Airport operators want a robot that meets arriving passengers in a customs hall, shows notices, answers questions, walks ahead of them to a desk or gate and goes back to charge itself. It has a face that looks at the person it serves, and it carries nothing. A maker of service robots will sell it to airports, stations and hospitals as a middle-priced product, where price counts but so does a tidy look at arm's length.

The floor is polished stone with joints, door strips and ramps. People lean on the robot, children put fingers into it, and drinks get spilt. Staff must be able to stop it with one press and wheel it away without power.

The maker assembles and tests in house. Around it are general suppliers for machining, castings, sheet metal, extrusions, plastics, rubber, wiring, circuit boards and catalogue parts.

| Need | Target or limit |
|---|---|
| Volume | 1,000 a year |
| Height | at most 1.4 m |
| Body accepted by the existing docking bays | at most 500 mm across, turned any way |
| Mass | at most 45 kg |
| Leading speed | at least 1 m/s |
| Stop from full speed | within 0.6 m |
| Floor | 10 mm door strips, 1:12 ramps |
| Working time per charge | 8 h at 60 W average |
| Existing docks | two contacts 60 mm apart, 57 mm above the floor; 29.4 V, 4 A |
| Notice panel, as on the airport's stands | 21.5 inch portrait, 268 x 476 mm picture |
| Touch area | 0.4 to 1.2 m above the floor |
| Gaze | 40° to each side, 20° up, 10° down |
| Push anywhere on screen or head, from any side, wheels blocked | 50 N without falling |
| Trapped finger (ISO/TS 15066) | at most 140 N |

---

The push and the docking bay pull against each other, so I start there. A 50 N push at the top of a robot about 1.24 m tall is 62 N m. What resists it is the weight times the distance from the centre of mass to the edge of the support, and the bay caps the body at 500 mm.

**What stands on the floor**

I put two driven wheels on the middle line, 380 mm apart, so the robot turns about its own axis. Wheels at the rear would swing the front far wider. One caster at each end would be cheapest. But with the centre of mass about 10 mm ahead of the axle, the line from a tyre to a single front caster passes only 114 mm from it: 373 N x 0.114 m = 43 N m at 38 kg. A pair of casters 168 mm apart at each end raises that to 153 mm and 57 N m. They sit as far out as they can swivel inside the skirt.

Six wheels on a rigid plate don't all touch. At the crest of a 1:12 ramp the axle must move 175 mm x tan 2.4° = 7.3 mm against the casters. So each wheel hangs on a 4 mm steel swing arm pivoted 141 mm ahead of the axle. It rises 11 mm and drops 10 mm between rubber buffers. A 6 mm cross tie makes one axle of both arms, so the whole track resists a push from the side.

A spring of 1.8 mm wire, squeezed from 88 to 55 mm, gives 45 N. Over the arm's levers (189 against 141 mm) that is 60 N at the tyre, and the wheel's own weight brings it to about 95 N. The pivot is low, 91 mm up, because braking on a trailing arm lifts the tyre. At friction 0.4 the tyre keeps 95 / (1 + 0.4 x 91/141) = 75 N. Two tyres then brake with 60 N, or 1.6 m/s² at 38 kg. I set 1.5 m/s², which stops the robot from 1.2 m/s in 0.48 m.

Hub motors of 170 mm diameter leave the middle of the base free for the battery and driver. A 1:12 ramp asks 31 N, or 1.3 N m per wheel, against 4 N m rated. Their peak of 10 N m each could press the bumper on a wall with 235 N, which the steel rail behind it must carry. Over its longest span, 178 mm, that is at most 235 x 178 / 4 / 40 mm³ = 261 MPa against a yield of 235 MPa. The driver must be limited to 140 N anyway, to spare a finger, and that brings it to 156 MPa. The soft TPU apron gives way onto a ribbon switch along that rail.

The base plate is 6 mm steel, about 6 kg. Aluminium would carry the load, but it would take 4 kg from the one place where weight helps. The battery follows from 8 h x 60 W = 480 Wh, and from its age. A 20 Ah pack holds 504 Wh and would fall short once 80% of its capacity is left, so the robot starts with at least 480 / 0.8 = 600 Wh: a 25.2 V, 24 Ah pack of 3 kg holds 605 Wh. Its 49 cells stand staggered on 139 x 115 mm, in a case of 143 x 130 mm. It lies behind the axle, against the weight of the screen in front, and slides out through a rear hatch.

**The frame and its skin**

Covers that carry the load themselves would need thick ribs and would have to come off together. I use two slotted 20 x 40 mm aluminium posts, 916 mm long, with the long side fore and aft. If the posts took the whole push alone, each foot would see 29 N m, or about 970 N on one M6 screw over 30 mm. Three crossbars, two bent steel screen brackets and a 4 mm shoulder plate complete the frame. A welded frame would save screws but lose the slots, which let the display and shells be lined up at assembly.

A thousand a year pays for aluminium injection moulds but not for stamping dies, so sheet parts are laser-cut and bent, and covers are moulded. Thermoforming loses because the front shell alone needs twelve screw bosses and a lapped seam. The torso shells, 3.5 mm ABS, split at the middle and draw forward and backward. The lit recess on each flank would be an undercut there, so it is a separate insert that draws sideways. The head is PC-ABS. The lit pieces are acrylic or polycarbonate.

The display leans back 12° for a standing reader. Its picture runs from 500 to 966 mm above the floor, with a call button below it.

The lidar needs a clear view at shin height. A window would collect scratches and reflections, so I leave an open slot from 210 to 225 mm between skirt and torso. The lidar stands 135 mm ahead of the middle and the slot ends 39 mm behind it, which gives about 200° of view. An open slot lets drinks in, so a sealed tray with a rear wall forms its floor. The tray's top is 1 mm above the ring's shelf, so a spill runs back out.

**A head that spares a finger**

Pan runs on two 25 x 37 x 7 mm bearings, 30 mm apart. A servo beside them drives a hollow shaft through a 2:1 toothed belt. With the servo on the axis there would be no room for the leads, which now pass through the 18 mm bore. The range is 45° each way, so slack is enough and no slip ring is needed. The pan axis carries little but inertia: even with all the head's 1.2 kg at 0.15 m, its 1 N m reaches the full 60°/s in 0.03 s.

Tilt has to hold the head: about 1.2 kg with its centre some 37 mm ahead of the axis at 15° down, or 0.44 N m against 0.8 N m rated. The danger is the closing gap under the chin. The neck barrel has a 26 mm radius, so in front of it no finger gets nearer the axis than that. The servo can stall at 4.9 N m, which with the head's own 0.44 N m would be 205 N. A software limit of 1.2 N m gives 63 N, but software can fail. So four sprung balls sit between the servo's disc and the head frame. At 20 N each, on a 15.5 mm radius, in seats that meet the ball at a slope of 1.33, they let go from 4 x 20 x 1.33 x 0.0155 = 1.65 N m. With friction and spring spread I expect up to 2.4 N m, or 109 N with the head's weight. The yoke is 2 mm S355, because its cheeks bend flatwise under a side push.

**Leads, assembly, service**

The supplies of the computer, display and amplifier climb beside the left post. Signals and the charge socket's lead climb beside the right one. The base is built first: casters, bumper, swing units, driver and battery tray. Then come the deck with its boards, the skirts and ring, the posts and screen, the shoulder plate with its pan drive, the flanks, the cap and the head. The front shell goes on late and comes off without disturbing the head. The rear shell is last, on six screws, with its stop button, power button and charge socket on one plug. Leads to both shells hang in loops, so each is plugged in while it stands off.

There is no mechanical brake. When the driver loses supply, relays short the motor phases. A key switch opens those shorts so that staff can push the robot.

**Check against the brief**

- Volume: the processes suit 1,000 a year; not costed, so quotes must still show a middle price.
- Height: met, 1.24 m at the worst tilt.
- Docking bay: missed. The base and bumper sweep 492 mm, but the lower corners of the screen stand about 270 mm from the robot's axis, so it sweeps 540 mm as it turns. It fits only a bay that is open above 0.4 m. Those corners also stand ahead of the bumper beside them, so they can touch first. The screen's foot and the shell beside it must come back about 35 mm, which puts their corners inside the bumper's sweep and stands the screen steeper.
- Mass: met on estimate without the feet, to be checked with them. I budget 38 kg, and adding up the pieces gives about 41 kg. The feet must fit in the 4 kg left.
- Speed: met only on a dry, level floor, 810°/s on an 85 mm radius is 1.2 m/s. Down a ramp, 0.7 m/s misses the 1 m/s: to stop from that in 0.6 m, 45 kg needs 74 N of braking there, so stiffer springs must put more than 117 N on each tyre.
- Stopping: 0.48 m at friction 0.4; to be tested on the real stone. If the feet bring it to 45 kg, the tyres give only 60 / 45 = 1.33 m/s² and the stop takes 0.54 m, which leaves 0.05 s to react, and a wet floor or a ramp down will lengthen it. So the controller slows it to 0.7 m/s before each ramp down, which its map marks: 0.5 m/s² is left there, and stops it in 0.7² / (2 x 0.5) = 0.49 m. Wet tests must set both this limit and its full speed.
- Ramps: met by the suspension's travel, 7.3 mm against 10 and 11 mm.
- Door strips: missed from a standstill, to be tested at speed. The suspension has 11 mm, but the 50 mm casters need a run-up, and too fast a crossing could shake the head off its balls. With 110 N on the front pair, a square 10 mm edge asks 110 x 20/15 = 147 N, and the tyres push with about 100 N at friction 0.4. Casters of 75 mm would still ask 102 N, so they need the stiffer springs too, and room for them has to be worked out.
- Working time: 605 / 60 = 10.1 h when new, and 484 / 60 = 8.1 h with 80% of the capacity left; to be tested.
- Dock: met, contacts 60 mm apart at 57 mm. A full charge takes at least 24 / 4 = 6 h.
- Notice panel: met, 268 x 476 mm.
- Touch area: met, 0.46 to 0.97 m.
- Gaze: met, 45° to each side, 25° up, 15° down.
- Push on the screen: missed. It brings at most 49 N m. The robot first rocks 4 to 6° onto its suspension stops, which moves its centre of mass, about 360 mm up, 22 to 31 mm toward the edge. Straight from the front 38 kg then still rights itself with 56 N m, but from a front corner with only about 50 N m. From a rear corner 153 - 31 = 122 mm is left, where 38 kg holds only 45 N m, and even 41 kg no more than the push's own 49 N m.
- Push on the head: missed. At the top it brings 62 N m, more than the 56 N m that hold from the front. From behind it is worse: the front casters trail to 149 mm ahead of the centre of mass, and rocking takes 22 mm of that, so 38 kg rights itself with 47 N m and 41 kg with 51 N m. Ballast would have to bring the robot to about 52 kg for the rear corners, over the mass limit. A stability test at a fifth of the weight, 75 N at 1 m, would also fail. Feet must drop and lock round the base whenever it stands, powered or not, with every line from foot to foot more than 75 / 373 = 0.20 m from the centre of mass. Staff need a lever to lift them; their mass and room have to be worked out.
- Finger: missed. By calculation it is 109 N at most in front of the neck, which is still to be tested, but beside the neck the lever can be shorter and the force higher: under 2.84 N m / 140 N = 20 mm it passes the limit. A guard there must keep fingers out wherever the lever is shorter than the barrel's 26 mm. Its shape has to be worked out, as it must clear the head at every tilt. The feet must stay under 140 N too as they drop. So must the bumper, which can press with 235 N: the driver must be limited to 140 x 0.085 / 2 = 5.9 N m a wheel, and slow the robot before it touches.
- Stop and wheeling away: one press brakes the wheels and then cuts their supply, and the key frees them without power; both to be tested.
- Spilt drinks: the lidar's slot drains, but the speaker grilles and microphone ports are open on top and need a membrane. A spill can also run under the neck's disc into the 68 mm hole in the cap, which needs a raised lip and a drain.

One more weak spot comes from leaving out the brake: without power the robot creeps slowly down a ramp. The feet must hold it there too.

The model that follows has neither the feet, nor the guard beside the neck, nor the screen's foot moved back, nor the other changes asked for above. All of them must be in and tested before we sell it.

design.py (build123d, millimetres) builds the pieces and their assembly, and ends with product, the parts list, where each made piece names the folder of its shop programs. Its other words: bodies: what moves as one, the first standing still; joins: how the copies of a body hold; joints: a tree, each at 0 in the pose drawn; stops: copies that meet at the end of a range; couples: gears, screws, belts and cables; rolls: how it runs on the floor; springs: their two ends; cables: drawn only; order: each copy with the way it comes from, and how far; show: about six seconds of the product at work; along: threaded on before the wire is fixed; yearly: how many are made in a year; spec: the ratings, loads, sizes and flows of such a product; drives: what moves each axis. Part 1 of 4:

FILE: design.py
"""Airport guide robot: a round two-wheel base, a torso with a portrait touch screen, and a head that pans and tilts.

The robot faces -y and its left is +x. Covers are built about the robot's upright axis, head pieces about the tilt axis.
"""

import math
from bisect import bisect
from functools import cache
from itertools import accumulate

from build123d import *


SIDES = (1, -1)  # left, right
UP, DOWN, FRONT, BACK, LEFT, RIGHT = (0, 0, 1), (0, 0, -1), (0, -1, 0), (0, 1, 0), (1, 0, 0), (-1, 0, 0)
STANDING = (Align.CENTER, Align.CENTER, Align.MIN)
CLEAR = {2.5: 2.9, 3: 3.4, 4: 4.5, 5: 5.5, 6: 6.6}  # clearance holes by thread
PILOT = {2.9: 2.3, 3.5: 2.8}  # cored holes by tapping screw
CLINCH_HOLE = {3: 4.2, 4: 5.4, 5: 6.4}  # for self-clinching nuts, by thread
DOWEL_D, DOWEL_PRESS, DOWEL_SLIP = 4, 3.97, 4.03  # a dowel pin and its two reamed holes
DOWEL_L, DOWEL_PROUD, DIAMOND_LAND, DIAMOND_W = 10, 4, 1, 3
SEAM = 0.6  # gap between two covers
DRAFT = 1


def four(x, y):
    """The corners of a rectangle about the origin."""
    return [(sx * x, sy * y) for sx in SIDES for sy in SIDES]


def both(points):
    """Points on the left, and their twins on the right."""
    return [(side * p[0], *p[1:]) for side in SIDES for p in points]


def around(radius, angle):
    """A place in plan, so many degrees from the front toward the left."""
    return radius * math.sin(math.radians(angle)), -radius * math.cos(math.radians(angle))


# Chassis
PLATE_Z, PLATE_T, PLATE_R = 70, 6, 226
PLATE_TOP = PLATE_Z + PLATE_T
WHEEL_R, WHEEL_W, TRACK = 85, 45, 380
AXLE_D, AXLE_FLATS, AXLE_SLOT = 15, 12, 15.2
CASTERS, CASTER_HOLES, CASTER_PLATE_T, CASTER_R, CASTER_TRAIL = both([(84, -175), (84, 178)]), four(17.5, 17.5), 2.5, 25, 16  # as far ahead and behind as they can swivel
ARM_X, ARM_W, ARM_T, ARM_HIGH, ARM_EYE = 137, 41, 4, 19, 10
ARM_DROOP, ARM_BUMP = 4, 4.5  # the tyres drop 10 into a dip, and rise 11 over a door strip or a ramp's crest
TIE_Y, TIE_W, TIE_T, TIE_HOLES = -39, 34, 6, four(7, 10)
BLOCK_W, BLOCK_L, BLOCK_H, BLOCK_GRIP, BLOCK_HOLES, AXLE_CAP_T = 25, 44, 30, 11.5, [(0, -15), (0, 15)], 10
BLOCK_DOWELS = [(7, -4), (-7, 4)]
BLOCK_Z = WHEEL_R + AXLE_FLATS / 2 - BLOCK_GRIP
ARM_Z = BLOCK_Z + BLOCK_H
PIVOT_Y, PIVOT_Z, PIVOT_D, BUSH_D = -141, 91, 8, 10  # low and far ahead, so that braking takes little load off the tyre
BRACKET_W, BRACKET_L, BRACKET_T, BRACKET_HOLES = 50, 30, 3, four(11, 7)
BRACKET_DOWELS = [(0, -10), (0, 10)]
SPRING_Y, SPRING_D, SPRING_WIRE, SPRING_COILS, SPRING_FITTED, SPRING_FREE = 48, 24, 1.8, 7, 55, 88  # 95 N on each tyre leaves 200 N on the casters
SPRING_CAP_D, SPRING_CAP_T, SPIGOT_D, SPIGOT_H, STEM_D, STEM_L, SPRING_BOLT_HOLE = 28, 2.5, 20, 5, 16, 31.4, 8.5
SPRING_TOP = ARM_Z + ARM_T + SPRING_FITTED
DROOP_BUFFER_H, BUMP_BUFFER_H = 19.6, 8
BATTERY_W, BATTERY_L, BATTERY_H, BATTERY_Y, BATTERY_PLUG = 130, 143, 70, 128, (47, 76.5, 44)
HANDLE_W, HANDLE_OUT, HANDLE_T, HANDLE_Z = 96, 25, 5, 8
PAD_T, PAD_SQUEEZED, PAD_X = 4, 3.5, 45
TRAY_W, TRAY_L, TRAY_H, TRAY_T, TRAY_FOOT, TRAY_Y = 131, 146, BATTERY_H + PAD_SQUEEZED, 2, 21, 127
TRAY_HOLES, STRAP_HOLES = four(81, 55), [(-20, 11), (20, 11)]
CONTACT_X, CONTACT_Z, CONTACT_D, CONTACT_HEAD, CONTACT_STEM = 30, 57, 14, 13, 26
CONTACT_BLOCK, CONTACT_BLOCK_Y, CONTACT_SCREW_X = (80, 15, 20), 214.5, 12
DRIVER_Y, DRIVER_HOLES = -89, four(70, 30)
CLIFFS, CLIFF_HOLES = [(216, 0), (216, 40), (216, -40)], [(-12, 0), (12, 0)]  # radius, angle
BUMP_ANGLES, BUMP_R, BUMP_BRACKET_T, BUMP_BRACKET_HOLES, BUMPER_T = (11, -11, 56, -56), 224, 3, both([(9, 12.5)]), 3
RAIL_R, RAIL_T, RAIL_H, RAIL_Z, RAIL_ARC, RIBBON_T, RIBBON_LEAD_ANGLE, RIBBON_LEAD_HOLE = 233, 4, 15, 47.5, 60, 4, 5, 4.5
PLATE_GROMMETS, PLATE_GROMMET_D, PLATE_CLAMP = [(0, -153), (0, 22)], 20, (106, -128)
DECK_Z, DECK_T, DECK_R, PILLAR_D, PILLAR_THREAD, PILLARS = 184, 3, 200, 12, 12, both([(92, -118), (125, 88)])
DECK_TOP = DECK_Z + DECK_T
DECK_GROMMETS, DECK_GROMMET_D = [(0, 28), (-85, -66)], 40
LIDAR_Y, LIDAR_HOLES, LIDAR_D, LIDAR_GROMMET_D = -135, four(32, 32), 62, 65
DRIP_R, DRIP_BACK, DRIP_H, DRIP_T, DRIP_STANDOFF_H, DRIP_HOLES = 215.5, -92, 29, 2, 25, both([(55, -180), (150, -108)])
DRIP_Z = DECK_Z + DRIP_STANDOFF_H
SEAL_R, SEAL_W, SEAL_T, SEAL_SQUEEZED, SEAL_ARC = 211, 4, 3, 2.1, 64

# Boards: size, holes and place
BOARD_T, BOARD_CORNER, BOARD_HOLE, STANDOFF_D, STANDOFF_H = 1.6, 3, 3.2, 4.2, 10
POWER_BOARD, POWER_HOLES, POWER_AT = (172, 116), four(81, 53) + both([(81, 14), (59, -48)]) + [(0, -48), (0, 53)], (0, 122)
CONTROL_BOARD, CONTROL_HOLES, CONTROL_AT = (66, 130), four(28, 60) + both([(28, 0)]), (-153, 0)
NAVIGATOR, NAVIGATOR_HOLES, NAVIGATOR_AT, NAVIGATOR_SOCKETS = (110, 72), four(50, 31), (0, -45), (-36, -18, 0, 18, 36)
COMPUTER, COMPUTER_HOLES, COMPUTER_AT = (146, 102), four(68, 46), (0, 45)
AUDIO_BOARD, AUDIO_HOLES, AUDIO_AT = (70, 50), four(30, 20), (0, -70)
LAMP_BOARD, LAMP_HOLES = (92, 26), [(-24, 7), (24, 7)]
ANTENNA_X, MAIN_FUSE_AT, FUSE_PEG = 55, (50, -21), 2.4
POWER_PLUGS = {"battery": (46, -39), "motors": (20, -39), "dock": (-36, -12), "socket": (-38, -2), "button": (35, 5), "stop": (-40, -41),
               "link": (-26.25, 52), "computer": (12, 52), "display": (23, 52), "navigator": (34, 52), "audio": (48, 52),
               "left brake": (75, 1), "right brake": (-75, 1), "left release": (75, -11), "right release": (-75, -11)}
CONTROL_PLUGS = {"link": (3.75, 59), "cliff 1": (6, -60), "cliff 2": (16, -60), "cliff 3": (-17, -60), "bumper": (-6, -60), "sonar": (-28, -42), "lamps": (-28, -26),
                 "wheels": (-28, -12), "ring": (-28, 12), "navigator": (28, -42), "distance": (28, -25), "button": (28, -12), "presence": (28, 12), "sides": (28, 25),
                 "servos": (28, 40)}
AUDIO_PLUGS, LAMP_PLUG = {"supply": (-14, -19), "sound": (14, -19), "left": (-16, 19), "right": (16, 19)}, (39, 7)

# Skirt
BASE_R, SKIRT_WALL, SKIRT_BOTTOM, SKIRT_TOP = 235, 3, 44, 203
BUMPER_ARC, BUMPER_TOP, BUMPER_BOTTOM, BUMPER_ENDS, BUMPER_TAB = 68, 66, 36, [(246, 61.5), (236, 66.5)], (206, 10)  # radius, angle
BUMPER_OUTSIDE = [(226, PLATE_Z), (229, 65.5), (238, 65.5), (243.5, 56), (246, 42), (246.2, BUMPER_BOTTOM)]
BUMPER_INSIDE = [(224.4, PLATE_Z - BUMPER_T), (227.4, 62.5), (236.3, 62.5), (240.7, 55), (243, 41.7), (243.2, BUMPER_BOTTOM)]
BAND_Z, BAND_W, BAND_H, BAND_END, BAND_T = 111, 388, 44, 13, 2
LAMP_X, LAMP_W, LAMP_H, LAMP_END_W, LAMP_END_H, LAMP_CORNER = 113, 78, 22, 8, 12, 3.5
LAMP_ANGLE, LAMP_COLUMNS, LAMP_COLUMN_STEP, LAMP_ROWS, FLUTE_R, FLUTE_DEPTH = 29, 10, 2.1, 4, 2, 0.3
LAMP_BRACKET_R, LAMP_BRACKET_T, LAMP_BRACKET_HOLES, LAMP_BOARD_Z = 207, 2, [(-8, 10), (8, 10)], 108
SONAR_Z, SONAR_X, SONAR_D = 165, 9.25, 10
SONAR_Y, SENSOR_SCREW_X = -222, 23
FRONT_LUGS, REAR_LUGS, LUG_T, LUG_W = both([(40, -204), (182, -100)]), both([(104, 180), (180, 105)]), 4, 20
HATCH_Z, HATCH_W, HATCH_H, HATCH_T, HATCH_SCREW_X, HATCH_SEAT_Y = 126, 184, 112, 2.5, 82, 215.5
LAP, LAP_PLAY, RIB_H, SKIRT_RIBS, TORSO_RIBS = 3, 0.25, 7, (110, 175), (260, 345, 425, 510)  # at the side seams
# The ring's section: tongue, sloping floor, wall, and a channel under its shelf for the LED strip
RING_SHELF, RING_BORE, SCAN_END = 210, 216, -96
LEDGE_R, LEDGE_Z, LEDGE_T, DAM_T = 210, DRIP_Z - SEAL_SQUEEZED, 2, 2
STRIP_SEAT = [(218.2, 195.5), (218.5, 207.5)]
RING = [(231.6, 194), (231.9, SKIRT_TOP), (234.2, SKIRT_TOP), (234.1, 204), (230.2, RING_SHELF), (229.8, 228), (227.4, 228), (227.1, RING_SHELF),
        (216.1, RING_SHELF), (RING_BORE, LEDGE_Z), (216.3, 195.5), *STRIP_SEAT, (227.8, 207.5), (229.2, SKIRT_TOP), (229.4, 194)]

# Torso: height, half width, front depth and fullness, back depth and fullness. The screen's plane cuts the front flat
TORSO = [(225, 235, 235, 2, 235, 2), (255, 232, 234, 2.03, 233, 2), (300, 222, 232, 2.15, 222, 2.05), (360, 206, 231, 2.4, 202, 2.2),
         (410, 195, 234, 2.65, 187, 2.4), (465, 187, 276, 2.9, 172, 2.6), (520, 184, 311, 3, 162, 2.75), (630, 184, 280, 3, 148, 3),
         (830, 184, 217, 3, 134, 3), (900, 184, 195, 3, 130, 3), (950, 182, 184, 3, 126, 3), (990, 177, 176, 3.2, 120, 3)]
TORSO_BOTTOM, TORSO_TOP, WALL = 225, 989.5, 3.5
RECLINE = 12
SCREEN = Plane((0, -226, 500), x_dir=LEFT, z_dir=(0, -math.cos(math.radians(RECLINE)), math.sin(math.radians(RECLINE))))  # the glass, at the active area's lower edge
ACTIVE_W, ACTIVE_H = 268, 476
GLASS_W, GLASS_TOP, CHIN_FROM, CHIN_H, GLASS_T, TAPE_T = 302, 484, 50, 114, 3, 1
FLAT = GLASS_T + TAPE_T
DISPLAY_W, DISPLAY_H, DISPLAY_BACK, DISPLAY_HOLES = 280, 491, 20, both([(115, 98), (115, 378)])
BUTTON_V, BUTTON_W, BUTTON_H, BUTTON_LEAD_D = -34, 41, 21, 10
SLOT_Z, SLOT_W, SLOT_H = 415, 30, 9
TAIL_U, TAIL_V, TAIL_W, TOUCH_Y, TOUCH_Z = 60, -18, 24, -216, 466
SLOT_SENSOR_Y, SENSOR_DIP, DOCK_CAMERA_Y, DOCK_CAMERA_Z = -220, 30, 185, 360
FRONT_FIXINGS = [(110, -186, 270), (110, -186, 390), (147, -183, 560), (147, -103, 940)]
REAR_FIXINGS = [(110, 178, 290), (110, 122, 610), (110, 103, 945)]
SWITCH_Z, SWITCH_FLOOR, STOP_Z, POWER_BUTTON_Z, SOCKET_Z, SOCKET_FLOOR = 895, 122, 925, 866, 560, 150
RELEASE_Z, RELEASE_FLOOR, RELEASE_L = 295, 208, 70
STOP_HOLE, POWER_BUTTON_HOLE, SOCKET_HOLE = 22.3, 19.25, 16.25  # IEC 60947-5-1 22 mm, 19 mm vandal switch, GX16
FAN_Z, FAN_Y, FAN_T, FAN_HOLES, INLET_Z, VENT_PITCH = 780, 124, 15, four(25, 25), 440, 7
TONGUE_W, TONGUE_BOTTOM, TONGUE_FLARE, INSERT_WALL = 110, 565, 35, 3
GUIDE_Z, GUIDE_W, GUIDE_L, GUIDE_WALL, GUIDE_H, POCKET_X, PANEL_T = 790, 90, 350, 5, 9, 176, 3
PANEL_BOSSES, STRIP_RIB, STRIP_RIB_IN, STRIP_W, INSERT_LUG_X = (-108, 108), 1.8, 12, 8, 158

# Shoulder cap
CAP_Z, CAP_TOP, CAP_R, CAP_WALL, CAP_SLOPE, GLASS_GAP = 990, 1025, 49, 3, 0.035, 1.5
BROW_TOP, BROW_BACK, BROW_ROLL, BROW_BLOCK_W, BROW_BLEND = 1026, -88, 20, 108, 2
CAMERA_V, CAMERA_W, CAMERA_H, BEZEL_W, BEZEL_T = 497, 68, 17, 1.5, 1
DOME_AT, DOME_D, PINHOLE_AT, PINHOLE_D = (-41, 524), 15, (0, 522), 3
SPEAKERS, GRILLE_D, GRILLE_HOLE = both([(96, -6)]), 60, 3
SPEAKER_HOLES, CAP_SCREWS, CAMERA_SCREWS = [(0, -28), (0, 28)], both([(116, -58), (116, 50)]), both([(24, -105)])

# Frame
POST_X, POST_Y, POST_CORES, PROFILE, CORE_D, CORE_THREAD = 80, 30, [(0, -10), (0, 10)], 20, 5, 18
SHOULDER_Z, SHOULDER_T = 992, 4
SHOULDER_TOP = SHOULDER_Z + SHOULDER_T
CROSSBARS, CROSSBAR_L = (330, 640, 920), 2 * (POCKET_X - INSERT_WALL)
WEB_X, WEB_T, WEB_SCREWS, FOOT_SCREWS = POST_X + PROFILE / 2, 2, [(20, 260), (40, 560), (20, 860)], [(105, -20), (105, 95)]
COMPUTER_PLATE_Z, COMPUTER_PLATE_T, COMPUTER_PLATE_HOLES = 775, 2, four(POST_X, 108)
SPEAKER_LEADS, SPEAKER_GROMMET_D, STRIP_LEAD = both([(48, 58)]), 10, (-22, 712)
HARNESS_AT, HARNESS_W, HARNESS_H = (25, -105), 24, 14
WASHER_T, SIGNAL_CLAMPS, POWER_CLIPS, DATA_CLIP_Z = 1, (397, 555, 737), (320, 520), 450

# Neck
PAN_Y, TILT_Z, HEAD_UP = -29, 1068, 10
NECK_W, NECK_D, NECK_DISC_D, NECK_DISC_Z = 55, 44, 88, 1020
NECK_WALL, BARREL_R, NECK_SCREW_Z = 2, 26, 1043
# Pan drive
SHAFT_D, SHAFT_BORE, SHAFT_FLANGE_D, SHAFT_FLANGE_T, SHAFT_PILOT_D, SHAFT_L = 25, 18, 50, 8, 22, 60
BEARING_D, BEARING_W, BEARING_STEP, CIRCLIP_GROOVE_D, CIRCLIP_GROOVE_W = 37, 7, 30, 23.9, 1.3  # 6805, DIN 471
HOUSING_D, HOUSING_FLANGE_D, HOUSING_FLANGE_T, HOUSING_L, HOUSING_LIP_D = 44, 60, 6, 40, 35  # the lip passes the spread circlip, 34.2
HOUSING_HOLES = [around(26, a) for a in (-140, -80, 80, 140)]
SPACER_D, SPACER_BORE, SPACER_L = 36.9, 33.5, BEARING_STEP - BEARING_W
PAN_TEETH, SERVO_TEETH, PULLEY_D, SERVO_PULLEY_D, BELT_CENTRES, GROOVE_W, GROOVE_DEPTH = 60, 30, 56.5, 27.9, 58.2, 2, 1.2  # HTD 3M
PULLEY_BORE, PULLEY_HUB_D, PULLEY_HUB_H, PULLEY_W = 25.04, 28.5, 8, 11
YOKE_HOLES, STOP_PIN_R, PAN_RANGE, PAN_STOP = four(17.5, 12), 23, 45, 50
FLANGE_Z = SHOULDER_Z + PULLEY_HUB_H + PULLEY_W
YOKE_Z, YOKE_W, YOKE_D, YOKE_T, YOKE_BEND_R, YOKE_OVER = FLANGE_Z + SHAFT_FLANGE_T, NECK_W - 2 * NECK_WALL, 37, 2, 3, 31
SERVO_HOLES, HORN_HOLES, HORN_H, HORN_PASS, HORN_PILOT_D, HORN_PILOT_H = both([(9, 15), (9, 26)]), four(5, 5), 6, 22, 5, 1.5
TILT_UP, TILT_DOWN, TILT_STOP_R = 25, 15, 20
TILT_PIN_D, TILT_PIN_L, TILT_PIN_HEAD_D, TILT_PIN_HEAD_T, TILT_PIN_BORE, TILT_BEARING_D = 8, 8.1, 10, 1.5, 4.2, 16
# Four sprung balls of 20 N drive the head. They hold it over floor joints and door strips, and let go at 1.6 to 2.4 N m, which spares a finger under its chin
DETENT_DISC_D, DETENT_DISC_T, DETENT_R, DETENT_HOLE = 37, 8.5, 15.5, 2.8
DETENTS = [around(DETENT_R, a) for a in (145, 195, 245, 295)]  # further apart than the head can slip, so each ball finds only its own seat
PLUNGER_D, PLUNGER_L, PLUNGER_BALL, PLUNGER_GAP = 6, 14, 3.5, 0.2

# Head, about the tilt axis
HEAD_W, HEAD_H, HEAD_CORNER, HEAD_MID, FACE_Y, RIM_W, RIM_DEPTH = 255, 188, 33, 63, -44, 8, 11
FACE_GLASS_T, FACE_TAPE_T, FACE_ACTIVE, FACE_MID, FACE_CAMERA_Z = 2, 0.5, (217, 136), 61.5, 142
HEAD_WALL, RIM_LEDGE, FACE_DISPLAY, DISPLAY_PAD_T, MIC_LEAD_D = 2.5, 1.6, (226, 146, 5.5), 7, 12
HEAD_ROWS = [(-33, 127.5), (-15, 122.5), (5, 112), (25, 94), (42, 75), (56, 56), (68, 36)]  # depth, half width
HEAD_TOP_SLOPE, HEAD_BOTTOM_SLOPE = 2.5, 14
MIC_CAP_D, MIC_CAP_H, MIC_CAP_Y, COLLAR_D, COLLAR_T, COLLAR_Y = 92, 8, 16, 96, 6, 14
THROAT_W, THROAT_BACK = 60, 38
MICROPHONES, MIC_PORT_D = [around(32, a) for a in range(0, 360, 60)], 4
HEAD_FRAME_Y, HEAD_FRAME_T, EAR_GAP, HEAD_STANDOFF_H = -31, 3, 4, 20
HORN_X = YOKE_W / 2 - YOKE_T + HORN_H
RIGHT_EAR_X, LEFT_EAR_X = YOKE_W / 2 + EAR_GAP, HORN_X + DETENT_DISC_T + EAR_GAP
RIM_SCREWS, HEAD_SCREWS, FACE_PADS = both([(96, -19), (88, 143)]), both([(107, 25), (107, 108)]), both([(62, 85)])

HEAD = Pos(0, PAN_Y, TILT_Z) * Rot(-HEAD_UP, 0, 0)
FACE = Plane((0, FACE_Y, 0), x_dir=LEFT, z_dir=FRONT)
HEAD_FRAME = Plane((0, HEAD_FRAME_Y, 0), x_dir=RIGHT, z_dir=BACK)
HEAD_TOP = Plane((0, FACE_Y + RIM_DEPTH, HEAD_MID + HEAD_H / 2)).rotated((-HEAD_TOP_SLOPE, 0, 0))
HEAD_BOTTOM = Plane((0, FACE_Y + RIM_DEPTH, HEAD_MID - HEAD_H / 2)).rotated((HEAD_BOTTOM_SLOPE, 0, 0))
MIC_SEAT = HEAD_TOP.location * Pos(0, MIC_CAP_Y - FACE_Y - RIM_DEPTH)


# ---------------------------------------------------------------- shared features

def box(x0, x1, y0, y1, z0, z1):
    return Solid.make_box(x1 - x0, y1 - y0, z1 - z0, Plane((x0, y0, z0)))


def peg(at, way, d, length, draft=0):
    """A round pin that is d across where it starts, and widens by its draft."""
    plane = Plane(at, z_dir=way)
    if not draft:
        return Solid.make_cylinder(d / 2, length, plane)
    ends = ((d / 2, plane), (d / 2 + length * math.tan(math.radians(draft)), plane.offset(length)))
    return Solid.make_loft([Wire([Edge.make_circle(r, end, a, a + 120) for a in (0, 120, 240)]) for r, end in ends], True)


def boss(at, way, screw, length):
    """A cored boss for a tapping screw, from its free end to its root."""
    return peg(at, way, 2.1 * screw, length, 0.7) - peg(at, way, PILOT[screw], length, -0.55)


def ring_of(points, arc=360):
    """A section of (r, z) points turned about z, evenly about the front."""
    face = Face(Wire.make_polygon([(0, -r, z) for r, z in points])).rotate(Axis.Z, -arc / 2)
    return Solid.revolve(face, arc, Axis.Z)


def drill(plane, points, d, depth):
    """Plain holes from the plane along its normal."""
    add([peg(plane.from_local_coords((*p, 0)), plane.z_dir, d, depth) for p in points], mode=Mode.SUBTRACT)


def shifted(points, by):
    return [(x + by[0], y + by[1]) for x, y in points]


def fold(a, b, height, t, corner=3, radius=None):
    """A tab bent square from a sheet on z = 0 to t, with a relief at each end. Its outer face stands on the line from a to b,
    the sheet lies left of that line, and a negative height bends it down. The inside radius is one thickness unless given."""
    a, b, outer = Vector(a), Vector(b), (radius or t) + t
    length, along = (b - a).length, (b - a).normalized()
    edge = Plane(a, x_dir=along, z_dir=UP) if height > 0 else Plane(b + Vector(0, 0, t), x_dir=-along, z_dir=DOWN)
    with BuildPart() as room:
        with BuildSketch():
            with Locations((length / 2, 0)):
                Rectangle(length, 2 * outer)
            with Locations((-t / 2, 0), (length + t / 2, 0)):
                SlotOverall(2 * (outer + t), t, rotation=90)
        extrude(amount=t)
    with BuildPart() as tab:
        with BuildSketch(Plane.YZ):
            with Locations((outer, outer)):
                Circle(outer)
                Circle(outer - t, mode=Mode.SUBTRACT)
            Rectangle(outer, outer, align=Align.MIN, mode=Mode.INTERSECT)
            with Locations((0, outer)):
                Rectangle(t, abs(height) - outer, align=Align.MIN)
        extrude(amount=length)
        if corner:
            fillet(tab.edges().filter_by(Axis.Y).group_by(Axis.Z)[-1], corner)
    add(room.part.moved(edge.location), mode=Mode.SUBTRACT)
    add(tab.part.moved(edge.location))


def oval(width, height, end):
    """A strip with elliptic ends: on the round base they look circular."""
    with BuildSketch() as strip:
        Rectangle(width - 2 * end, height)
        with Locations(*both([(width / 2 - end, 0)])):
            Ellipse(end, height / 2)
    return strip.sketch


def prism(sketch, plane, depth):
    return Solid.extrude(sketch.face().moved(plane.location), plane.z_dir * depth)


def row_at(rows, at):
    """A row between the given ones, on curves that never overshoot them."""
    steps = [b[0] - a[0] for a, b in zip(rows, rows[1:])]
    rates = [[(v - u) / h for u, v in zip(a, b)] for a, b, h in zip(rows, rows[1:], steps)]
    slopes = [rates[0], *([2 * p * q / (p + q) if p * q > 0 else 0 for p, q in zip(a, b)] for a, b in zip(rates, rates[1:])), rates[-1]]
    k = min(max(bisect([r[0] for r in rows], at) - 1, 0), len(steps) - 1)
    h, t = steps[k], (at - rows[k][0]) / steps[k]
    return [(1 + 2 * t) * (1 - t) ** 2 * a + t * (1 - t) ** 2 * h * p + t * t * (3 - 2 * t) * b + t * t * (t - 1) * h * q
            for a, b, p, q in zip(rows[k], rows[k + 1], slopes[k], slopes[k + 1])]


def half_section(z, half_width, depth, fullness, start=0, slope=0):
    """The front or back half of a torso section, from y = start to y = depth. Fullness 2 is an ellipse; fuller ones lean in for draft."""
    lean = 0.02 * (fullness - 2) * abs(depth)
    turns = [k * math.pi / 400 for k in range(401)]
    rise = [math.sin(t) ** (2 / fullness) if 0 < k < 400 else 0 for k, t in enumerate(turns)]
    fine = [Vector((half_width - lean * r) * math.copysign(abs(math.cos(t)) ** (2 / fullness), math.cos(t)), start + (depth - start) * r, z + slope * depth * r)
            for t, r in zip(turns, rise)]
    run = [0, *accumulate((q - p).length for p, q in zip(fine, fine[1:]))]
    spots = [(bisect(run, s := run[-1] * k / 12) - 1, s) for k in range(1, 12)]
    points = [fine[0], *(fine[i] + (fine[i + 1] - fine[i]) * ((s - run[i]) / (run[i + 1] - run[i])) for i, s in spots), fine[-1]]
    ways = [Vector(-lean, way * depth, way * depth * slope).normalized() * (run[-1] / 12) for way in (1, -1)]
    return Edge.make_spline(points, ways, parameters=list(range(13)), scale=False)


@cache
def torso(side, inset=0):
    """The torso's front (-1) or back (1) half, or the whole (0). With an inset it is the room inside, which runs past the open edges."""
    sections, past = [], 2 * bool(inset)
    for k in range(31):
        z = TORSO_BOTTOM - past + k * (TORSO_TOP - TORSO_BOTTOM + 2 * past) / 30
        row, below, above = (row_at(TORSO, z + step) for step in (0, -8, 8))
        width, front, back = (row[i] - inset * math.hypot(1, (above[i] - below[i]) / 16) for i in (1, 2, 4))
        start = side * (SEAM - past) / 2
        edges = [half_section(z, width, depth, full, start) for s, depth, full in ((-1, -front, row[3]), (1, back, row[5])) if side in (0, s)]
        sections.append(Wire(edges + [Edge.make_line(edges[0] @ 1, edges[0] @ 0)] * abs(side)))
    return Solid.make_loft(sections)


def behind_screen(body, depth):
    return body.split(SCREEN.offset(-depth), Keep.BOTTOM)


def on_screen(u, v, depth=0):
    return SCREEN.from_local_coords((u, v, -depth))


def glass_outline(grow=0, top=GLASS_TOP):
    """The chest glass: straight sides over a full, round chin."""
    half, chin = GLASS_W / 2 + grow, CHIN_H + grow
    turns = [k * math.pi / 16 for k in range(17)]
    reach = [(abs(math.cos(t)) ** 3 + abs(math.sin(t)) ** 3) ** (-1 / 3) for t in turns]
    points = [(half * r * math.cos(t), CHIN_FROM - chin * r * math.sin(t)) for t, r in zip(turns, reach)]
    with BuildSketch() as outline:
        with BuildLine():
            Spline(points, tangents=[(0, -1), (0, 1)])
            Polyline(points[-1], (-half, top), (half, top), points[0])
        make_face()
    return outline.sketch


def tongue(grow=0):
    """The black tongue on each flank, which flares into the shoulder cap, through the whole torso."""
    half, waist, flare = TONGUE_W / 2 + grow, TONGUE_BOTTOM + TONGUE_W / 2, TONGUE_FLARE - grow
    shoulder = TORSO_TOP + 3 - TONGUE_FLARE
    with BuildSketch() as outline:
        with BuildLine():
            ThreePointArc((-half, waist), (0, waist - half), (half, waist))
            for side in SIDES:
                Line((side * half, waist), (side * half, shoulder))
                RadiusArc((side * half, shoulder), (side * (half + flare), shoulder + flare), side * flare)
            Line((-half - flare, shoulder + flare), (half + flare, shoulder + flare))
        make_face()
    return prism(outline.sketch, Plane.YZ.offset(-BASE_R), 2 * BASE_R)


def stadium(plane, width, length, depth, draft=0):
    """An upright slot shape that rises from the plane and widens by its draft."""
    with BuildPart() as slot:
        with BuildSketch(plane):
            SlotOverall(length, width, rotation=90)
        extrude(amount=depth, taper=-draft)
    return slot.part


def t_slot_section(cores):
    """Slotted aluminium profile of the 20 series, slot 6, with a screw port in each cell."""
    slot = [(-3.1, 10), (-3.1, 8.2), (-5.5, 8.2), (-5.5, 6.6), (-2.9, 4), (2.9, 4), (5.5, 6.6), (5.5, 8.2), (3.1, 8.2), (3.1, 10)]
    with BuildSketch() as section:
        RectangleRounded(PROFILE, PROFILE * len(cores), 1.5)
        for x, y in cores:
            with Locations(*(Pos(x, y) * Rot(0, 0, a) for a in (0, 90, 180, 270) if not y or a != (180 if y > 0 else 0))):
                Polygon(*slot, align=None, mode=Mode.SUBTRACT)
        if len(cores) > 1:
            half = [(2.9, -6), (6, -2.9), (8.2, -2.9), (8.2, 2.9), (6, 2.9), (2.9, 6)]
            Polygon(*half, *[(-x, -y) for x, y in half], align=None, mode=Mode.SUBTRACT)
        with Locations(*cores):
            Circle(CORE_D / 2, mode=Mode.SUBTRACT)
    return section.sketch


# ---------------------------------------------------------------- chassis

def radial(radius, angle, z=0):
    """A place on the base whose -y points outward."""
    return Pos(*around(radius, angle), z) * Rot(0, 0, angle)


def in_plan(place, points):
    return [tuple((place * Pos(*p)).position)[:2] for p in points]


CASTER_SCREWS = [p for at in CASTERS for p in shifted(CASTER_HOLES, at)]
BRACKET_SCREWS = [p for at in both([(ARM_X, PIVOT_Y)]) for p in shifted(BRACKET_HOLES, at)]
BRACKET_PINS = [p for at in both([(ARM_X, PIVOT_Y)]) for p in shifted(BRACKET_DOWELS, at)]
TIE_SCREWS = both(shifted(TIE_HOLES, (ARM_X, TIE_Y)))
CLIFF_SCREWS = [p for at in CLIFFS for p in in_plan(radial(*at), CLIFF_HOLES)]
BUMPER_SCREWS = [p for angle in BUMP_ANGLES for p in in_plan(radial(BUMP_R, angle), BUMP_BRACKET_HOLES)]
LAMP_BRACKET_SCREWS = [p for side in SIDES for p in in_plan(radial(LAMP_BRACKET_R, side * LAMP_ANGLE), LAMP_BRACKET_HOLES)]
POST_SCREWS = [p for at in both([(POST_X, POST_Y)]) for p in shifted(POST_CORES, at)]
TRAY_SCREWS, DRIVER_SCREWS = shifted(TRAY_HOLES, (0, TRAY_Y)), shifted(DRIVER_HOLES, (0, DRIVER_Y))
CONTACT_SCREWS, SPRINGS = both([(CONTACT_SCREW_X, CONTACT_BLOCK_Y)]), both([(ARM_X, SPRING_Y)])
DECK_STANDOFFS = shifted(POWER_HOLES, POWER_AT) + shifted(CONTROL_HOLES, CONTROL_AT) + shifted(NAVIGATOR_HOLES, NAVIGATOR_AT)
COMPUTER_STANDOFFS = shifted(COMPUTER_HOLES, COMPUTER_AT) + shifted(AUDIO_HOLES, AUDIO_AT)


def make_base_plate():
    with BuildPart() as plate:
        with BuildSketch() as outline:
            Circle(PLATE_R)
            with Locations(*both([(TRACK / 2 + WHEEL_W / 2, 0)])):  # wells for the wheels
                Rectangle(2 * WHEEL_W + 8, 2 * WHEEL_R + 10, mode=Mode.SUBTRACT)
            with Locations(*both([(ARM_X, 0)])):  # and for their axle clamps and leads
                Rectangle(BLOCK_W + 50, BLOCK_L + 14, mode=Mode.SUBTRACT)
            fillet([v for v in outline.vertices() if v.Y], 5)
        extrude(amount=PLATE_T)
        drill(Plane.XY, CLIFF_SCREWS, 3, PLATE_T)
        drill(Plane.XY, FRONT_LUGS + REAR_LUGS + BUMPER_SCREWS + TRAY_SCREWS + DRIVER_SCREWS + CONTACT_SCREWS + LAMP_BRACKET_SCREWS + CASTER_SCREWS, 4, PLATE_T)
        drill(Plane.XY, BRACKET_SCREWS, 5, PLATE_T)
        drill(Plane.XY, BRACKET_PINS, DOWEL_PRESS, PLATE_T)
        drill(Plane.XY, SPRINGS, 8, PLATE_T)
        drill(Plane.XY, PILLARS, CLEAR[5], PLATE_T)
        drill(Plane.XY, POST_SCREWS, CLEAR[6], PLATE_T)
        drill(Plane.XY, PLATE_GROMMETS, PLATE_GROMMET_D, PLATE_T)
    return plate.part


def make_swing_arm():
    """A channel that hangs over the axle clamp, with deeper ears at the pivot; the origin lies under its web, over the axle."""
    nose, tail, half, eye = PIVOT_Y - 11, SPRING_Y + 18, ARM_W / 2, PIVOT_Z - ARM_Z
    flange, ear, cheek = ARM_T - ARM_HIGH, eye - ARM_EYE, Plane.YZ.offset(-half)
    with BuildPart() as arm:
        add(box(-half, half, nose, tail, 0, ARM_T))
        fold((half, nose), (half, tail), ear - ARM_T, ARM_T, 0)
        fold((-half, tail), (-half, nose), ear - ARM_T, ARM_T, 0)
        with BuildSketch(cheek) as flank:
            Polygon((nose, ear), (PIVOT_Y + 5, ear), (PIVOT_Y + 45, flange), (tail, flange), (tail, ARM_T), (nose, ARM_T), align=None)
            fillet([v for v in flank.vertices() if v.Y < 0], 8)
        extrude(amount=ARM_W, mode=Mode.INTERSECT)
        drill(Plane.XY, BLOCK_HOLES, CLEAR[6], ARM_T)
        drill(Plane.XY, BLOCK_DOWELS, DOWEL_SLIP, ARM_T)
        drill(Plane.XY, shifted(TIE_HOLES, (0, TIE_Y)), 5, ARM_T)
        drill(cheek, [(PIVOT_Y, eye)], BUSH_D, ARM_W)
        add(stadium(Plane((0, SPRING_Y, 0)), 9.5, 14, ARM_T), mode=Mode.SUBTRACT)
    return arm.part


def make_cross_tie():
    """Makes one axle of both arms: the tyres rise together, so that their whole track holds the robot against a push from the side."""
    with BuildPart() as tie:
        with BuildSketch():
            with Locations((0, TIE_Y)):
                RectangleRounded(2 * ARM_X + ARM_W, TIE_W, 4)
        extrude(amount=TIE_T)
        drill(Plane.XY, TIE_SCREWS, CLEAR[5], TIE_T)
    return tie.part


def make_pivot_bracket():
    half, end, eye = BRACKET_W / 2, BRACKET_L / 2, PIVOT_Z - PLATE_TOP
    with BuildPart() as bracket:
        add(box(-half, half, -end, end, 0, BRACKET_T))
        fold((half, -end), (half, end), eye + 11, BRACKET_T, 12)
        fold((-half, end), (-half, -end), eye + 11, BRACKET_T, 12)
        drill(Plane.XY, BRACKET_HOLES, CLEAR[5], BRACKET_T)
        drill(Plane.XY, BRACKET_DOWELS, DOWEL_SLIP, BRACKET_T)
        drill(Plane.YZ.offset(-half), [(0, eye)], PIVOT_D, BRACKET_W)
    return bracket.part


def make_axle_block():
    """Its slot is shallower than the axle's flats, so the cap bears on the axle."""
    with BuildPart() as block:
        Box(BLOCK_W, BLOCK_L, BLOCK_H, align=STANDING)
        Box(BLOCK_W, AXLE_SLOT, BLOCK_GRIP, align=STANDING, mode=Mode.SUBTRACT)
        drill(Plane.XY, BLOCK_HOLES, CLEAR[6], BLOCK_H)
        drill(Plane.XY, BLOCK_DOWELS, DOWEL_PRESS, BLOCK_H)
    return block.part


def make_axle_cap():
    """It bridges the axle's flat, and its two screws of grade 8.8 are tightened to 9 N m."""
    with BuildPart() as cap:
        with BuildSketch():
            RectangleRounded(BLOCK_W, BLOCK_L + 4, 4)
        extrude(amount=AXLE_CAP_T)
        drill(Plane.XY, BLOCK_HOLES, 6, AXLE_CAP_T)
    return cap.part


def make_wheel_spring():
    with BuildPart() as spring:
        Cylinder(SPRING_D / 2, SPRING_FITTED, align=STANDING)
        drill(Plane.XY, [(0, 0)], SPRING_D - 2 * SPRING_WIRE, SPRING_FITTED)
    return spring.part


def make_spring_cap():
    """Its spigot centres the spring, and its stem backs the bump buffer."""
    with BuildPart() as cap:
        Cylinder(SPRING_CAP_D / 2, SPRING_CAP_T, align=STANDING)
        Cylinder(SPIGOT_D / 2, SPRING_CAP_T + SPIGOT_H, align=STANDING)
        chamfer(cap.edges().sort_by(Axis.Z)[-1], 1)
        Cylinder(STEM_D / 2, SPRING_CAP_T + STEM_L, align=STANDING)
        drill(Plane.XY, [(0, 0)], SPRING_BOLT_HOLE, SPRING_CAP_T + STEM_L)
    return cap.part


def make_battery_tray():
    """A tunnel with a stop at the front and a tab for the strap at the rear; the origin lies under its roof."""
    side, end, t = TRAY_W / 2, TRAY_L / 2, TRAY_T
    with BuildPart() as tray:
        with BuildSketch(Plane.XZ) as hat:
            inner = [(side + t + TRAY_FOOT, -TRAY_H), (side, -TRAY_H), (side, 0)]
            outer = [(side + t, t), (side + t, t - TRAY_H), (side + t + TRAY_FOOT, t - TRAY_H)]
            Polygon(*inner, *[(-x, z) for x, z in inner[::-1]], *[(-x, z) for x, z in outer[::-1]], *outer, align=None)
            for corners, radius in (([inner[2], outer[1]], t), ([inner[1], outer[0]], 2 * t)):
                fillet([v for v in hat.vertices() if (round(abs(v.X), 3), round(v.Y, 3)) in corners], radius)
        extrude(amount=end, both=True)
        fold((-30, -end), (30, -end), -40, t)
        fold((32, end), (-32, end), 18, t)
        drill(Plane.XY.offset(-TRAY_H), TRAY_HOLES, CLEAR[4], t)
        drill(Plane.XZ.offset(-end), STRAP_HOLES, CLINCH_HOLE[4], t)
    return tray.part


def make_battery_strap():
    with BuildPart() as strap:
        with BuildSketch():
            with Locations((0, -16)):
                RectangleRounded(64, 68, 6)
        extrude(amount=TRAY_T)
        drill(Plane.XY, STRAP_HOLES, CLEAR[4], TRAY_T)
    return strap.part


def make_battery_pad():
    """Two strips of soft open-cell foam, faced with slip film, keep the battery from rattling; it slides out on the base plate."""
    with BuildPart() as pad:
        with BuildSketch():
            RectangleRounded(12, 80, 3)
        extrude(amount=PAD_T)
    return pad.part


def make_switch_bracket():
    """Clamps the bumper to the base plate, and holds the switch's rail low behind its apron."""
    t, half, axis = BUMP_BRACKET_T, 15, RAIL_Z - (PLATE_Z - BUMPER_T - BUMP_BRACKET_T)
    with BuildPart() as bracket:
        add(box(-half, half, 0, 19, 0, t))
        fillet(bracket.edges().filter_by(Axis.Z).group_by(Axis.Y)[-1], 4)
        fold((-half, 0), (half, 0), axis - t - 8, t, 6)
        drill(Plane.XY, BUMP_BRACKET_HOLES, CLEAR[4], t)
        drill(Plane.XZ.offset(-t), [(0, axis)], CLEAR[4], t)
    return bracket.part


def make_bumper_rail():
    """A rolled flat bar that backs the ribbon switch, and is the apron's stop."""
    with BuildPart() as rail:
        add(ring_of([(RAIL_R + r, side * RAIL_H / 2) for r, side in ((0, -1), (RAIL_T, -1), (RAIL_T, 1), (0, 1))], 2 * RAIL_ARC))
        holes = [*[(a, 4) for a in BUMP_ANGLES], (RIBBON_LEAD_ANGLE, RIBBON_LEAD_HOLE)]
        add([peg((*around(RAIL_R - 1, a), 0), (*around(1, a), 0), d, RAIL_T + 2) for a, d in holes], mode=Mode.SUBTRACT)
    return rail.part


def make_contact_block():
    """Insulates the dock contacts; the origin lies on its top."""
    width, depth, height = CONTACT_BLOCK
    with BuildPart() as block:
        add(box(-width / 2, width / 2, -depth / 2, depth / 2, -height, 0))
        drill(Plane.XY.offset(-height), both([(CONTACT_SCREW_X, 0)]), CLEAR[4], height)
        drill(Plane.XZ.offset(-depth / 2), both([(CONTACT_X, CONTACT_Z - PLATE_Z)]), CLEAR[5], depth)
    return block.part


def make_dock_contact():
    with BuildPart() as contact:
        Cylinder(CONTACT_D / 2, CONTACT_HEAD, align=STANDING)
        chamfer(contact.edges().sort_by(Axis.Z)[-1], 1)
        add(peg((0, 0, 0), DOWN, 5, CONTACT_STEM))
        chamfer(contact.edges().sort_by(Axis.Z)[0], 0.6)
        add(peg((0, 0, 0), DOWN, 5, 2) - peg((0, 0, 0), DOWN, 3.8, 2), mode=Mode.SUBTRACT)  # thread relief
    return contact.part


def make_deck_pillar():
    height = DECK_Z - PLATE_TOP
    with BuildPart() as pillar:
        Cylinder(PILLAR_D / 2, height, align=STANDING)
        chamfer(pillar.edges().filter_by(GeomType.CIRCLE), 0.5)
        for z, way in ((0, 1), (height, -1)):
            add(ring_of([(0, z), (2.5, z), (2.5, z + way * PILLAR_THREAD), (2.1, z + way * PILLAR_THREAD), (2.1, z + way * (PILLAR_THREAD + 3)),
                         (0, z + way * (PILLAR_THREAD + 4.3))]), mode=Mode.SUBTRACT)
    return pillar.part


def make_deck():
    with BuildPart() as deck:
        with BuildSketch():
            Circle(DECK_R)
            with Locations(*both([(POST_X, POST_Y)])):
                RectangleRounded(PROFILE + 1, 2 * PROFILE + 1, 1.5, mode=Mode.SUBTRACT)
        extrude(amount=DECK_T)
        drill(Plane.XY, shifted(LIDAR_HOLES, (0, LIDAR_Y)), 3, DECK_T)
        drill(Plane.XY, DECK_STANDOFFS + DRIP_HOLES, STANDOFF_D, DECK_T)
        drill(Plane.XY, both(FOOT_SCREWS), CLINCH_HOLE[5], DECK_T)
        drill(Plane.XY, PILLARS, CLEAR[5], DECK_T)
        drill(Plane.XY, DECK_GROMMETS, DECK_GROMMET_D, DECK_T)
    return deck.part


def make_drip_tray():
    """Floor and back wall of the lidar's slot. It lies just over the ring's shelf, so that what is spilt on it runs out again."""
    half = math.floor(math.sqrt(DRIP_R ** 2 - (DRIP_BACK - 2 * DRIP_T) ** 2))
    with BuildPart() as tray:
        with BuildSketch():
            Circle(DRIP_R)
            with Locations((0, DRIP_BACK)):
                Rectangle(2 * half, DRIP_R, align=(Align.CENTER, Align.MAX), mode=Mode.INTERSECT)
        extrude(amount=DRIP_T)
        fold((half, DRIP_BACK), (-half, DRIP_BACK), DRIP_H, DRIP_T)
        drill(Plane.XY, DRIP_HOLES, CLEAR[3], DRIP_T)
        drill(Plane.XY, [(0, LIDAR_Y)], LIDAR_GROMMET_D, DRIP_T)
    return tray.part


def make_lamp_bracket():
    t, half = LAMP_BRACKET_T, 30
    with BuildPart() as bracket:
        with BuildSketch() as foot:
            Polygon((half, 0), (half, 9), (14, 19), (-14, 19), (-half, 9), (-half, 0), align=None)
            fillet([v for v in foot.vertices() if v.Y], 4)
        extrude(amount=t)
        fold((-half, 0), (half, 0), LAMP_BOARD_Z - PLATE_TOP + 14, t)
        drill(Plane.XY, LAMP_BRACKET_HOLES, CLEAR[4], t)
        drill(Plane.XZ.offset(-t), shifted(LAMP_HOLES, (0, LAMP_BOARD_Z - PLATE_TOP)), STANDOFF_D, t)
    return bracket.part


def bare_board(size, holes):
    with BuildPart() as board:
        with BuildSketch():
            RectangleRounded(*size, BOARD_CORNER)
        extrude(amount=BOARD_T)
        drill(Plane.XY, holes, BOARD_HOLE, BOARD_T)
    return board.part


def make_power_board():
    with BuildPart() as board:
        add(bare_board(POWER_BOARD, POWER_HOLES))
        drill(Plane.XY, [MAIN_FUSE_AT], FUSE_PEG, BOARD_T)
    return board.part


def make_controller_board():
    return bare_board(CONTROL_BOARD, CONTROL_HOLES)


def make_audio_board():
    return bare_board(AUDIO_BOARD, AUDIO_HOLES)


def make_lamp_board():
    return bare_board(LAMP_BOARD, LAMP_HOLES)


# ---------------------------------------------------------------- frame

def make_post():
    height = SHOULDER_Z - PLATE_TOP
    with BuildPart() as post:
        extrude(t_slot_section(POST_CORES), height)
        drill(Plane.XY, POST_CORES, 6, CORE_THREAD)
        drill(Plane.XY.offset(height - CORE_THREAD), POST_CORES, 6, CORE_THREAD)
    return post.part


def make_crossbar():
    """The side inserts butt against its ends."""
    with BuildPart() as bar:
        extrude(t_slot_section([(0, 0)]), CROSSBAR_L / 2, both=True)
        drill(Plane.XZ.offset(-PROFILE / 2), [(0, -POST_X), (0, POST_X)], CLEAR[5], PROFILE)
    return bar.part


@cache
def make_left_screen_bracket():
    """A web beside the post, drawn in the robot's y and z, with tabs for the deck, the display and both shells."""
    def display_edge(v, back=0):
        return tuple(on_screen(0, v, DISPLAY_BACK + back))[1:]

    front = [((y, z + 12), (y, z - 12), x) for x, y, z in FRONT_FIXINGS[::-1]]
    rear = [((y, z - 12), (y, z + 12), x) for x, y, z in REAR_FIXINGS]
    display = [(display_edge(v + 15), display_edge(v - 15), x) for x, v in DISPLAY_HOLES[1::-1]]
    foot = ((FOOT_SCREWS[0][1] - 15, DECK_TOP), (FOOT_SCREWS[1][1] + 15, DECK_TOP), FOOT_SCREWS[0][0])
    ends = lambda tabs: [p for a, b, _ in tabs for p in (a, b)]
    windows = [[(-155, 285), (-32, 270), (-32, 385), (-155, 385)], [(-155, 410), (-32, 410), (-32, 540), (-155, 540)],
               [(-152, 570), (-32, 570), (-32, 725), (-124, 725)], [(-119, 750), (-32, 750), (-32, 915), (-86, 915)],
               [(62, 270), (148, 300), (102, 570), (62, 570)]]
    with BuildPart() as web:
        with BuildSketch():
            Polygon(*ends([foot, *rear, front[0], display[0]]), display_edge(ACTIVE_H / 2, 10), *ends([display[1], *front[1:]]), (-40, 240), align=None)
            for corners in windows:
                with BuildSketch(mode=Mode.SUBTRACT) as window:
                    Polygon(*corners, align=None)
                    fillet(window.vertices(), 10)
            with Locations(*[(0, z + 1.5) for z in CROSSBARS]):  # each crossbar rests on its window's lower edge
                RectangleRounded(PROFILE + 3, PROFILE + 3, 2, mode=Mode.SUBTRACT)
            with Locations(*WEB_SCREWS):
                SlotOverall(10, CLEAR[5], rotation=90, mode=Mode.SUBTRACT)
        extrude(amount=WEB_T)
        for tabs, hole in (([foot], None), (rear, CLINCH_HOLE[4]), (front, CLEAR[4]), (display, CLEAR[4])):
            for a, b, x in tabs:
                fold(a, b, x - WEB_X + 8, WEB_T)
                if hole:
                    inward = Vector(UP).cross(Vector(b) - Vector(a))
                    add(peg((Vector(a) + Vector(b)) / 2 + Vector(0, 0, x - WEB_X), inward, hole, WEB_T), mode=Mode.SUBTRACT)
        add([peg((y, DECK_TOP, x - WEB_X), BACK, CLEAR[5], WEB_T) for x, y in FOOT_SCREWS], mode=Mode.SUBTRACT)
    return web.part


def make_right_screen_bracket():
    with BuildPart() as web:
        add(make_left_screen_bracket())
        mirror(about=Plane.XY, mode=Mode.REPLACE)
    return web.part


def make_computer_plate():
    with BuildPart() as plate:
        with BuildSketch():
            RectangleRounded(2 * WEB_X - 2, 236, 6)
            with Locations(COMPUTER_AT):
                RectangleRounded(100, 60, 10, mode=Mode.SUBTRACT)
            with Locations(HARNESS_AT):
                Rectangle(HARNESS_W + 0.3, HARNESS_H + 0.3, mode=Mode.SUBTRACT)
        extrude(amount=COMPUTER_PLATE_T)
        drill(Plane.XY, COMPUTER_PLATE_HOLES, CLEAR[5], COMPUTER_PLATE_T)
        drill(Plane.XY, COMPUTER_STANDOFFS, STANDOFF_D, COMPUTER_PLATE_T)
    return plate.part


def make_shoulder_plate():
    """Carries the pan drive, the speakers, the camera and the cap. The servo's slots tension the belt."""
    pan, servo = (0, PAN_Y), (0, PAN_Y + BELT_CENTRES)
    with BuildPart() as plate:
        with BuildSketch() as outline:
            Polygon((128, -72), (128, 62), (100, 82), (-100, 82), (-128, 62), (-128, -72), (-36, -72), (-36, -115), (36, -115), (36, -72), align=None)
            fillet(outline.vertices(), 8)
            with Locations(pan):
                SlotArc(Edge.make_three_point_arc(*[around(STOP_PIN_R, a) for a in (-PAN_STOP, 0, PAN_STOP)]), DOWEL_D + 0.8, mode=Mode.SUBTRACT)
            with Locations(*shifted(SERVO_HOLES, servo)):
                SlotOverall(5, CLEAR[2.5] + 0.1, rotation=90, mode=Mode.SUBTRACT)
        extrude(amount=SHOULDER_T)
        drill(Plane.XY, [pan], SPACER_BORE, SHOULDER_T)
        drill(Plane.XY, [servo], HORN_PASS + 1, SHOULDER_T)
        drill(Plane.XY, SPEAKER_LEADS, SPEAKER_GROMMET_D, SHOULDER_T)
        drill(Plane.XY, shifted(HOUSING_HOLES, pan) + CAP_SCREWS, CLEAR[4], SHOULDER_T)
        drill(Plane.XY, POST_SCREWS, CLEAR[6], SHOULDER_T)
        drill(Plane.XY, CAMERA_SCREWS, CLEAR[3], SHOULDER_T)
        drill(Plane.XY, [p for at in SPEAKERS for p in shifted(SPEAKER_HOLES, at)], 3, SHOULDER_T)
    return plate.part

# ---------------------------------------------------------------- neck

def make_pan_housing():
    """Both bearings and their spacer sit in one bore; the origin lies on the flange's top."""
    seat = BEARING_STEP + BEARING_W
    with BuildPart() as housing:
        with BuildSketch(Plane.XZ):
            Polygon((BEARING_D / 2 + 0.5, 0), (HOUSING_FLANGE_D / 2, 0), (HOUSING_FLANGE_D / 2, -HOUSING_FLANGE_T), (HOUSING_D / 2, -HOUSING_FLANGE_T),
                    (HOUSING_D / 2, 1 - HOUSING_L), (HOUSING_D / 2 - 1, -HOUSING_L), (HOUSING_LIP_D / 2, -HOUSING_L), (HOUSING_LIP_D / 2, -seat),
                    (BEARING_D / 2, -seat), (BEARING_D / 2, -0.5), align=None)
        revolve(axis=Axis.Z)
        drill(Plane.XY.offset(-HOUSING_FLANGE_T), HOUSING_HOLES, 4, HOUSING_FLANGE_T)
    return housing.part


def make_bearing_spacer():
    with BuildPart() as spacer:
        Cylinder(SPACER_D / 2, SPACER_L, align=STANDING)
        drill(Plane.XY, [(0, 0)], SPACER_BORE, SPACER_L)
    return spacer.part


CIRCLIP_DOWN = PULLEY_W + PULLEY_HUB_H + BEARING_STEP + BEARING_W


def make_pan_shaft():
    """Hollow for the head's leads; the origin lies under the flange."""
    r, bore, groove, top = SHAFT_D / 2, SHAFT_BORE / 2, CIRCLIP_GROOVE_D / 2, SHAFT_FLANGE_T + YOKE_T
    with BuildPart() as shaft:
        with BuildSketch(Plane.XZ):
            Polygon((bore, top - 0.8), (bore + 0.8, top), (SHAFT_PILOT_D / 2 - 0.5, top), (SHAFT_PILOT_D / 2, top - 0.5), (SHAFT_PILOT_D / 2, SHAFT_FLANGE_T),
                    (SHAFT_FLANGE_D / 2, SHAFT_FLANGE_T), (SHAFT_FLANGE_D / 2, 0), (r, 0), (r, -CIRCLIP_DOWN), (groove, -CIRCLIP_DOWN),
                    (groove, -CIRCLIP_DOWN - CIRCLIP_GROOVE_W), (r, -CIRCLIP_DOWN - CIRCLIP_GROOVE_W), (r, 0.8 - SHAFT_L), (r - 0.8, -SHAFT_L),
                    (bore + 0.8, -SHAFT_L), (bore, 0.8 - SHAFT_L), align=None)
        revolve(axis=Axis.Z)
        drill(Plane.XY, YOKE_HOLES, CLEAR[3], SHAFT_FLANGE_T)
    return shaft.part


def tooth_grooves(outside, teeth, width):  # the HTD form as a plain round groove
    with BuildPart() as grooves:
        with BuildSketch():
            with PolarLocations(outside / 2 - GROOVE_DEPTH + GROOVE_W, teeth):
                SlotOverall(2 * GROOVE_W, GROOVE_W)
        extrude(amount=width)
    return grooves.part


def make_pan_pulley():
    """The origin lies on its top, which is screwed to the shaft's flange; the hub bears on the upper bearing."""
    bore, height = PULLEY_BORE / 2, PULLEY_W + PULLEY_HUB_H
    with BuildPart() as pulley:
        with BuildSketch(Plane.XZ):
            Polygon((bore + 0.6, 0), (PULLEY_D / 2, 0), (PULLEY_D / 2, -PULLEY_W), (PULLEY_HUB_D / 2, -PULLEY_W), (PULLEY_HUB_D / 2, -height),
                    (bore, -height), (bore, -0.6), align=None)
        revolve(axis=Axis.Z)
        add(tooth_grooves(PULLEY_D, PAN_TEETH, PULLEY_W).moved(Pos(0, 0, -PULLEY_W)), mode=Mode.SUBTRACT)
        drill(Plane.XY.offset(-PULLEY_W), YOKE_HOLES, 3, PULLEY_W)
        drill(Plane.XY.offset(-PULLEY_W), [around(STOP_PIN_R, 0)], DOWEL_PRESS, PULLEY_W)
    return pulley.part


def make_yoke():
    """The left cheek holds the tilt servo, the right one the tilt pin and the stop slot."""
    half, depth, axis = YOKE_W / 2, YOKE_D / 2, TILT_Z - YOKE_Z
    left, right = Plane.YZ.offset(half - YOKE_T), Plane.YZ.offset(-half)
    stop = [(TILT_STOP_R * math.sin(math.radians(a)), axis + TILT_STOP_R * math.cos(math.radians(a))) for a in (-TILT_DOWN - 1, 0, TILT_UP + 1)]
    with BuildPart() as yoke:
        add(box(-half, half, -depth, depth, 0, YOKE_T))
        fold((half, -depth), (half, depth), axis + YOKE_OVER, YOKE_T, 0, YOKE_BEND_R)
        fold((-half, depth), (-half, -depth), axis + TILT_STOP_R + 7, YOKE_T, 0, YOKE_BEND_R)
        with BuildSketch(right) as cheek:
            Polygon((-depth, -1), (depth, -1), (depth, axis), (13, axis + YOKE_OVER), (-13, axis + YOKE_OVER), (-depth, axis), align=None)
            fillet(cheek.vertices().group_by(Axis.Y)[-1], 3)
        extrude(amount=YOKE_W, mode=Mode.INTERSECT)
        with BuildSketch(right):
            SlotArc(Edge.make_three_point_arc(*stop), 5.8)
        extrude(amount=YOKE_T, mode=Mode.SUBTRACT)
        drill(Plane.XY, [(0, 0)], SHAFT_PILOT_D + 0.3, YOKE_T)
        drill(Plane.XY, YOKE_HOLES, CLEAR[3], YOKE_T)
        drill(left, [(0, axis)], HORN_PASS, YOKE_T)
        drill(left, shifted(SERVO_HOLES, (0, axis)), CLEAR[2.5], YOKE_T)
        drill(right, [(0, axis)], CLINCH_HOLE[4], YOKE_T)
        drill(right, [(0, NECK_SCREW_Z - YOKE_Z)], CLINCH_HOLE[3], YOKE_W)
    return yoke.part


def make_tilt_pin():
    """A headed sleeve through the tilt bearing; the origin lies under its head."""
    with BuildPart() as pin:
        Cylinder(TILT_PIN_HEAD_D / 2, TILT_PIN_HEAD_T, align=STANDING)
        add(peg((0, 0, 0), DOWN, TILT_PIN_D, TILT_PIN_L))
        chamfer(pin.edges().sort_by(Axis.Z)[0], 0.4)
        drill(Plane.XY.offset(-TILT_PIN_L), [(0, 0)], TILT_PIN_BORE, TILT_PIN_L + TILT_PIN_HEAD_T)
    return pin.part


def make_detent_disc():
    """Screwed to the tilt servo's horn, it carries the left tilt pin and the seats of the four balls; the origin lies on the horn."""
    with BuildPart() as disc:
        Cylinder(DETENT_DISC_D / 2, DETENT_DISC_T, align=STANDING)
        chamfer(disc.edges().sort_by(Axis.Z)[-1], 0.3)
        drill(Plane.XY, [(0, 0)], HORN_PILOT_D, HORN_PILOT_H + 0.3)
        drill(Plane.XY, [(0, 0)], 4, DETENT_DISC_T)
        drill(Plane.XY, HORN_HOLES, CLEAR[2.5], DETENT_DISC_T)
        drill(Plane.XY, DETENTS, DETENT_HOLE, DETENT_DISC_T)
    return disc.part
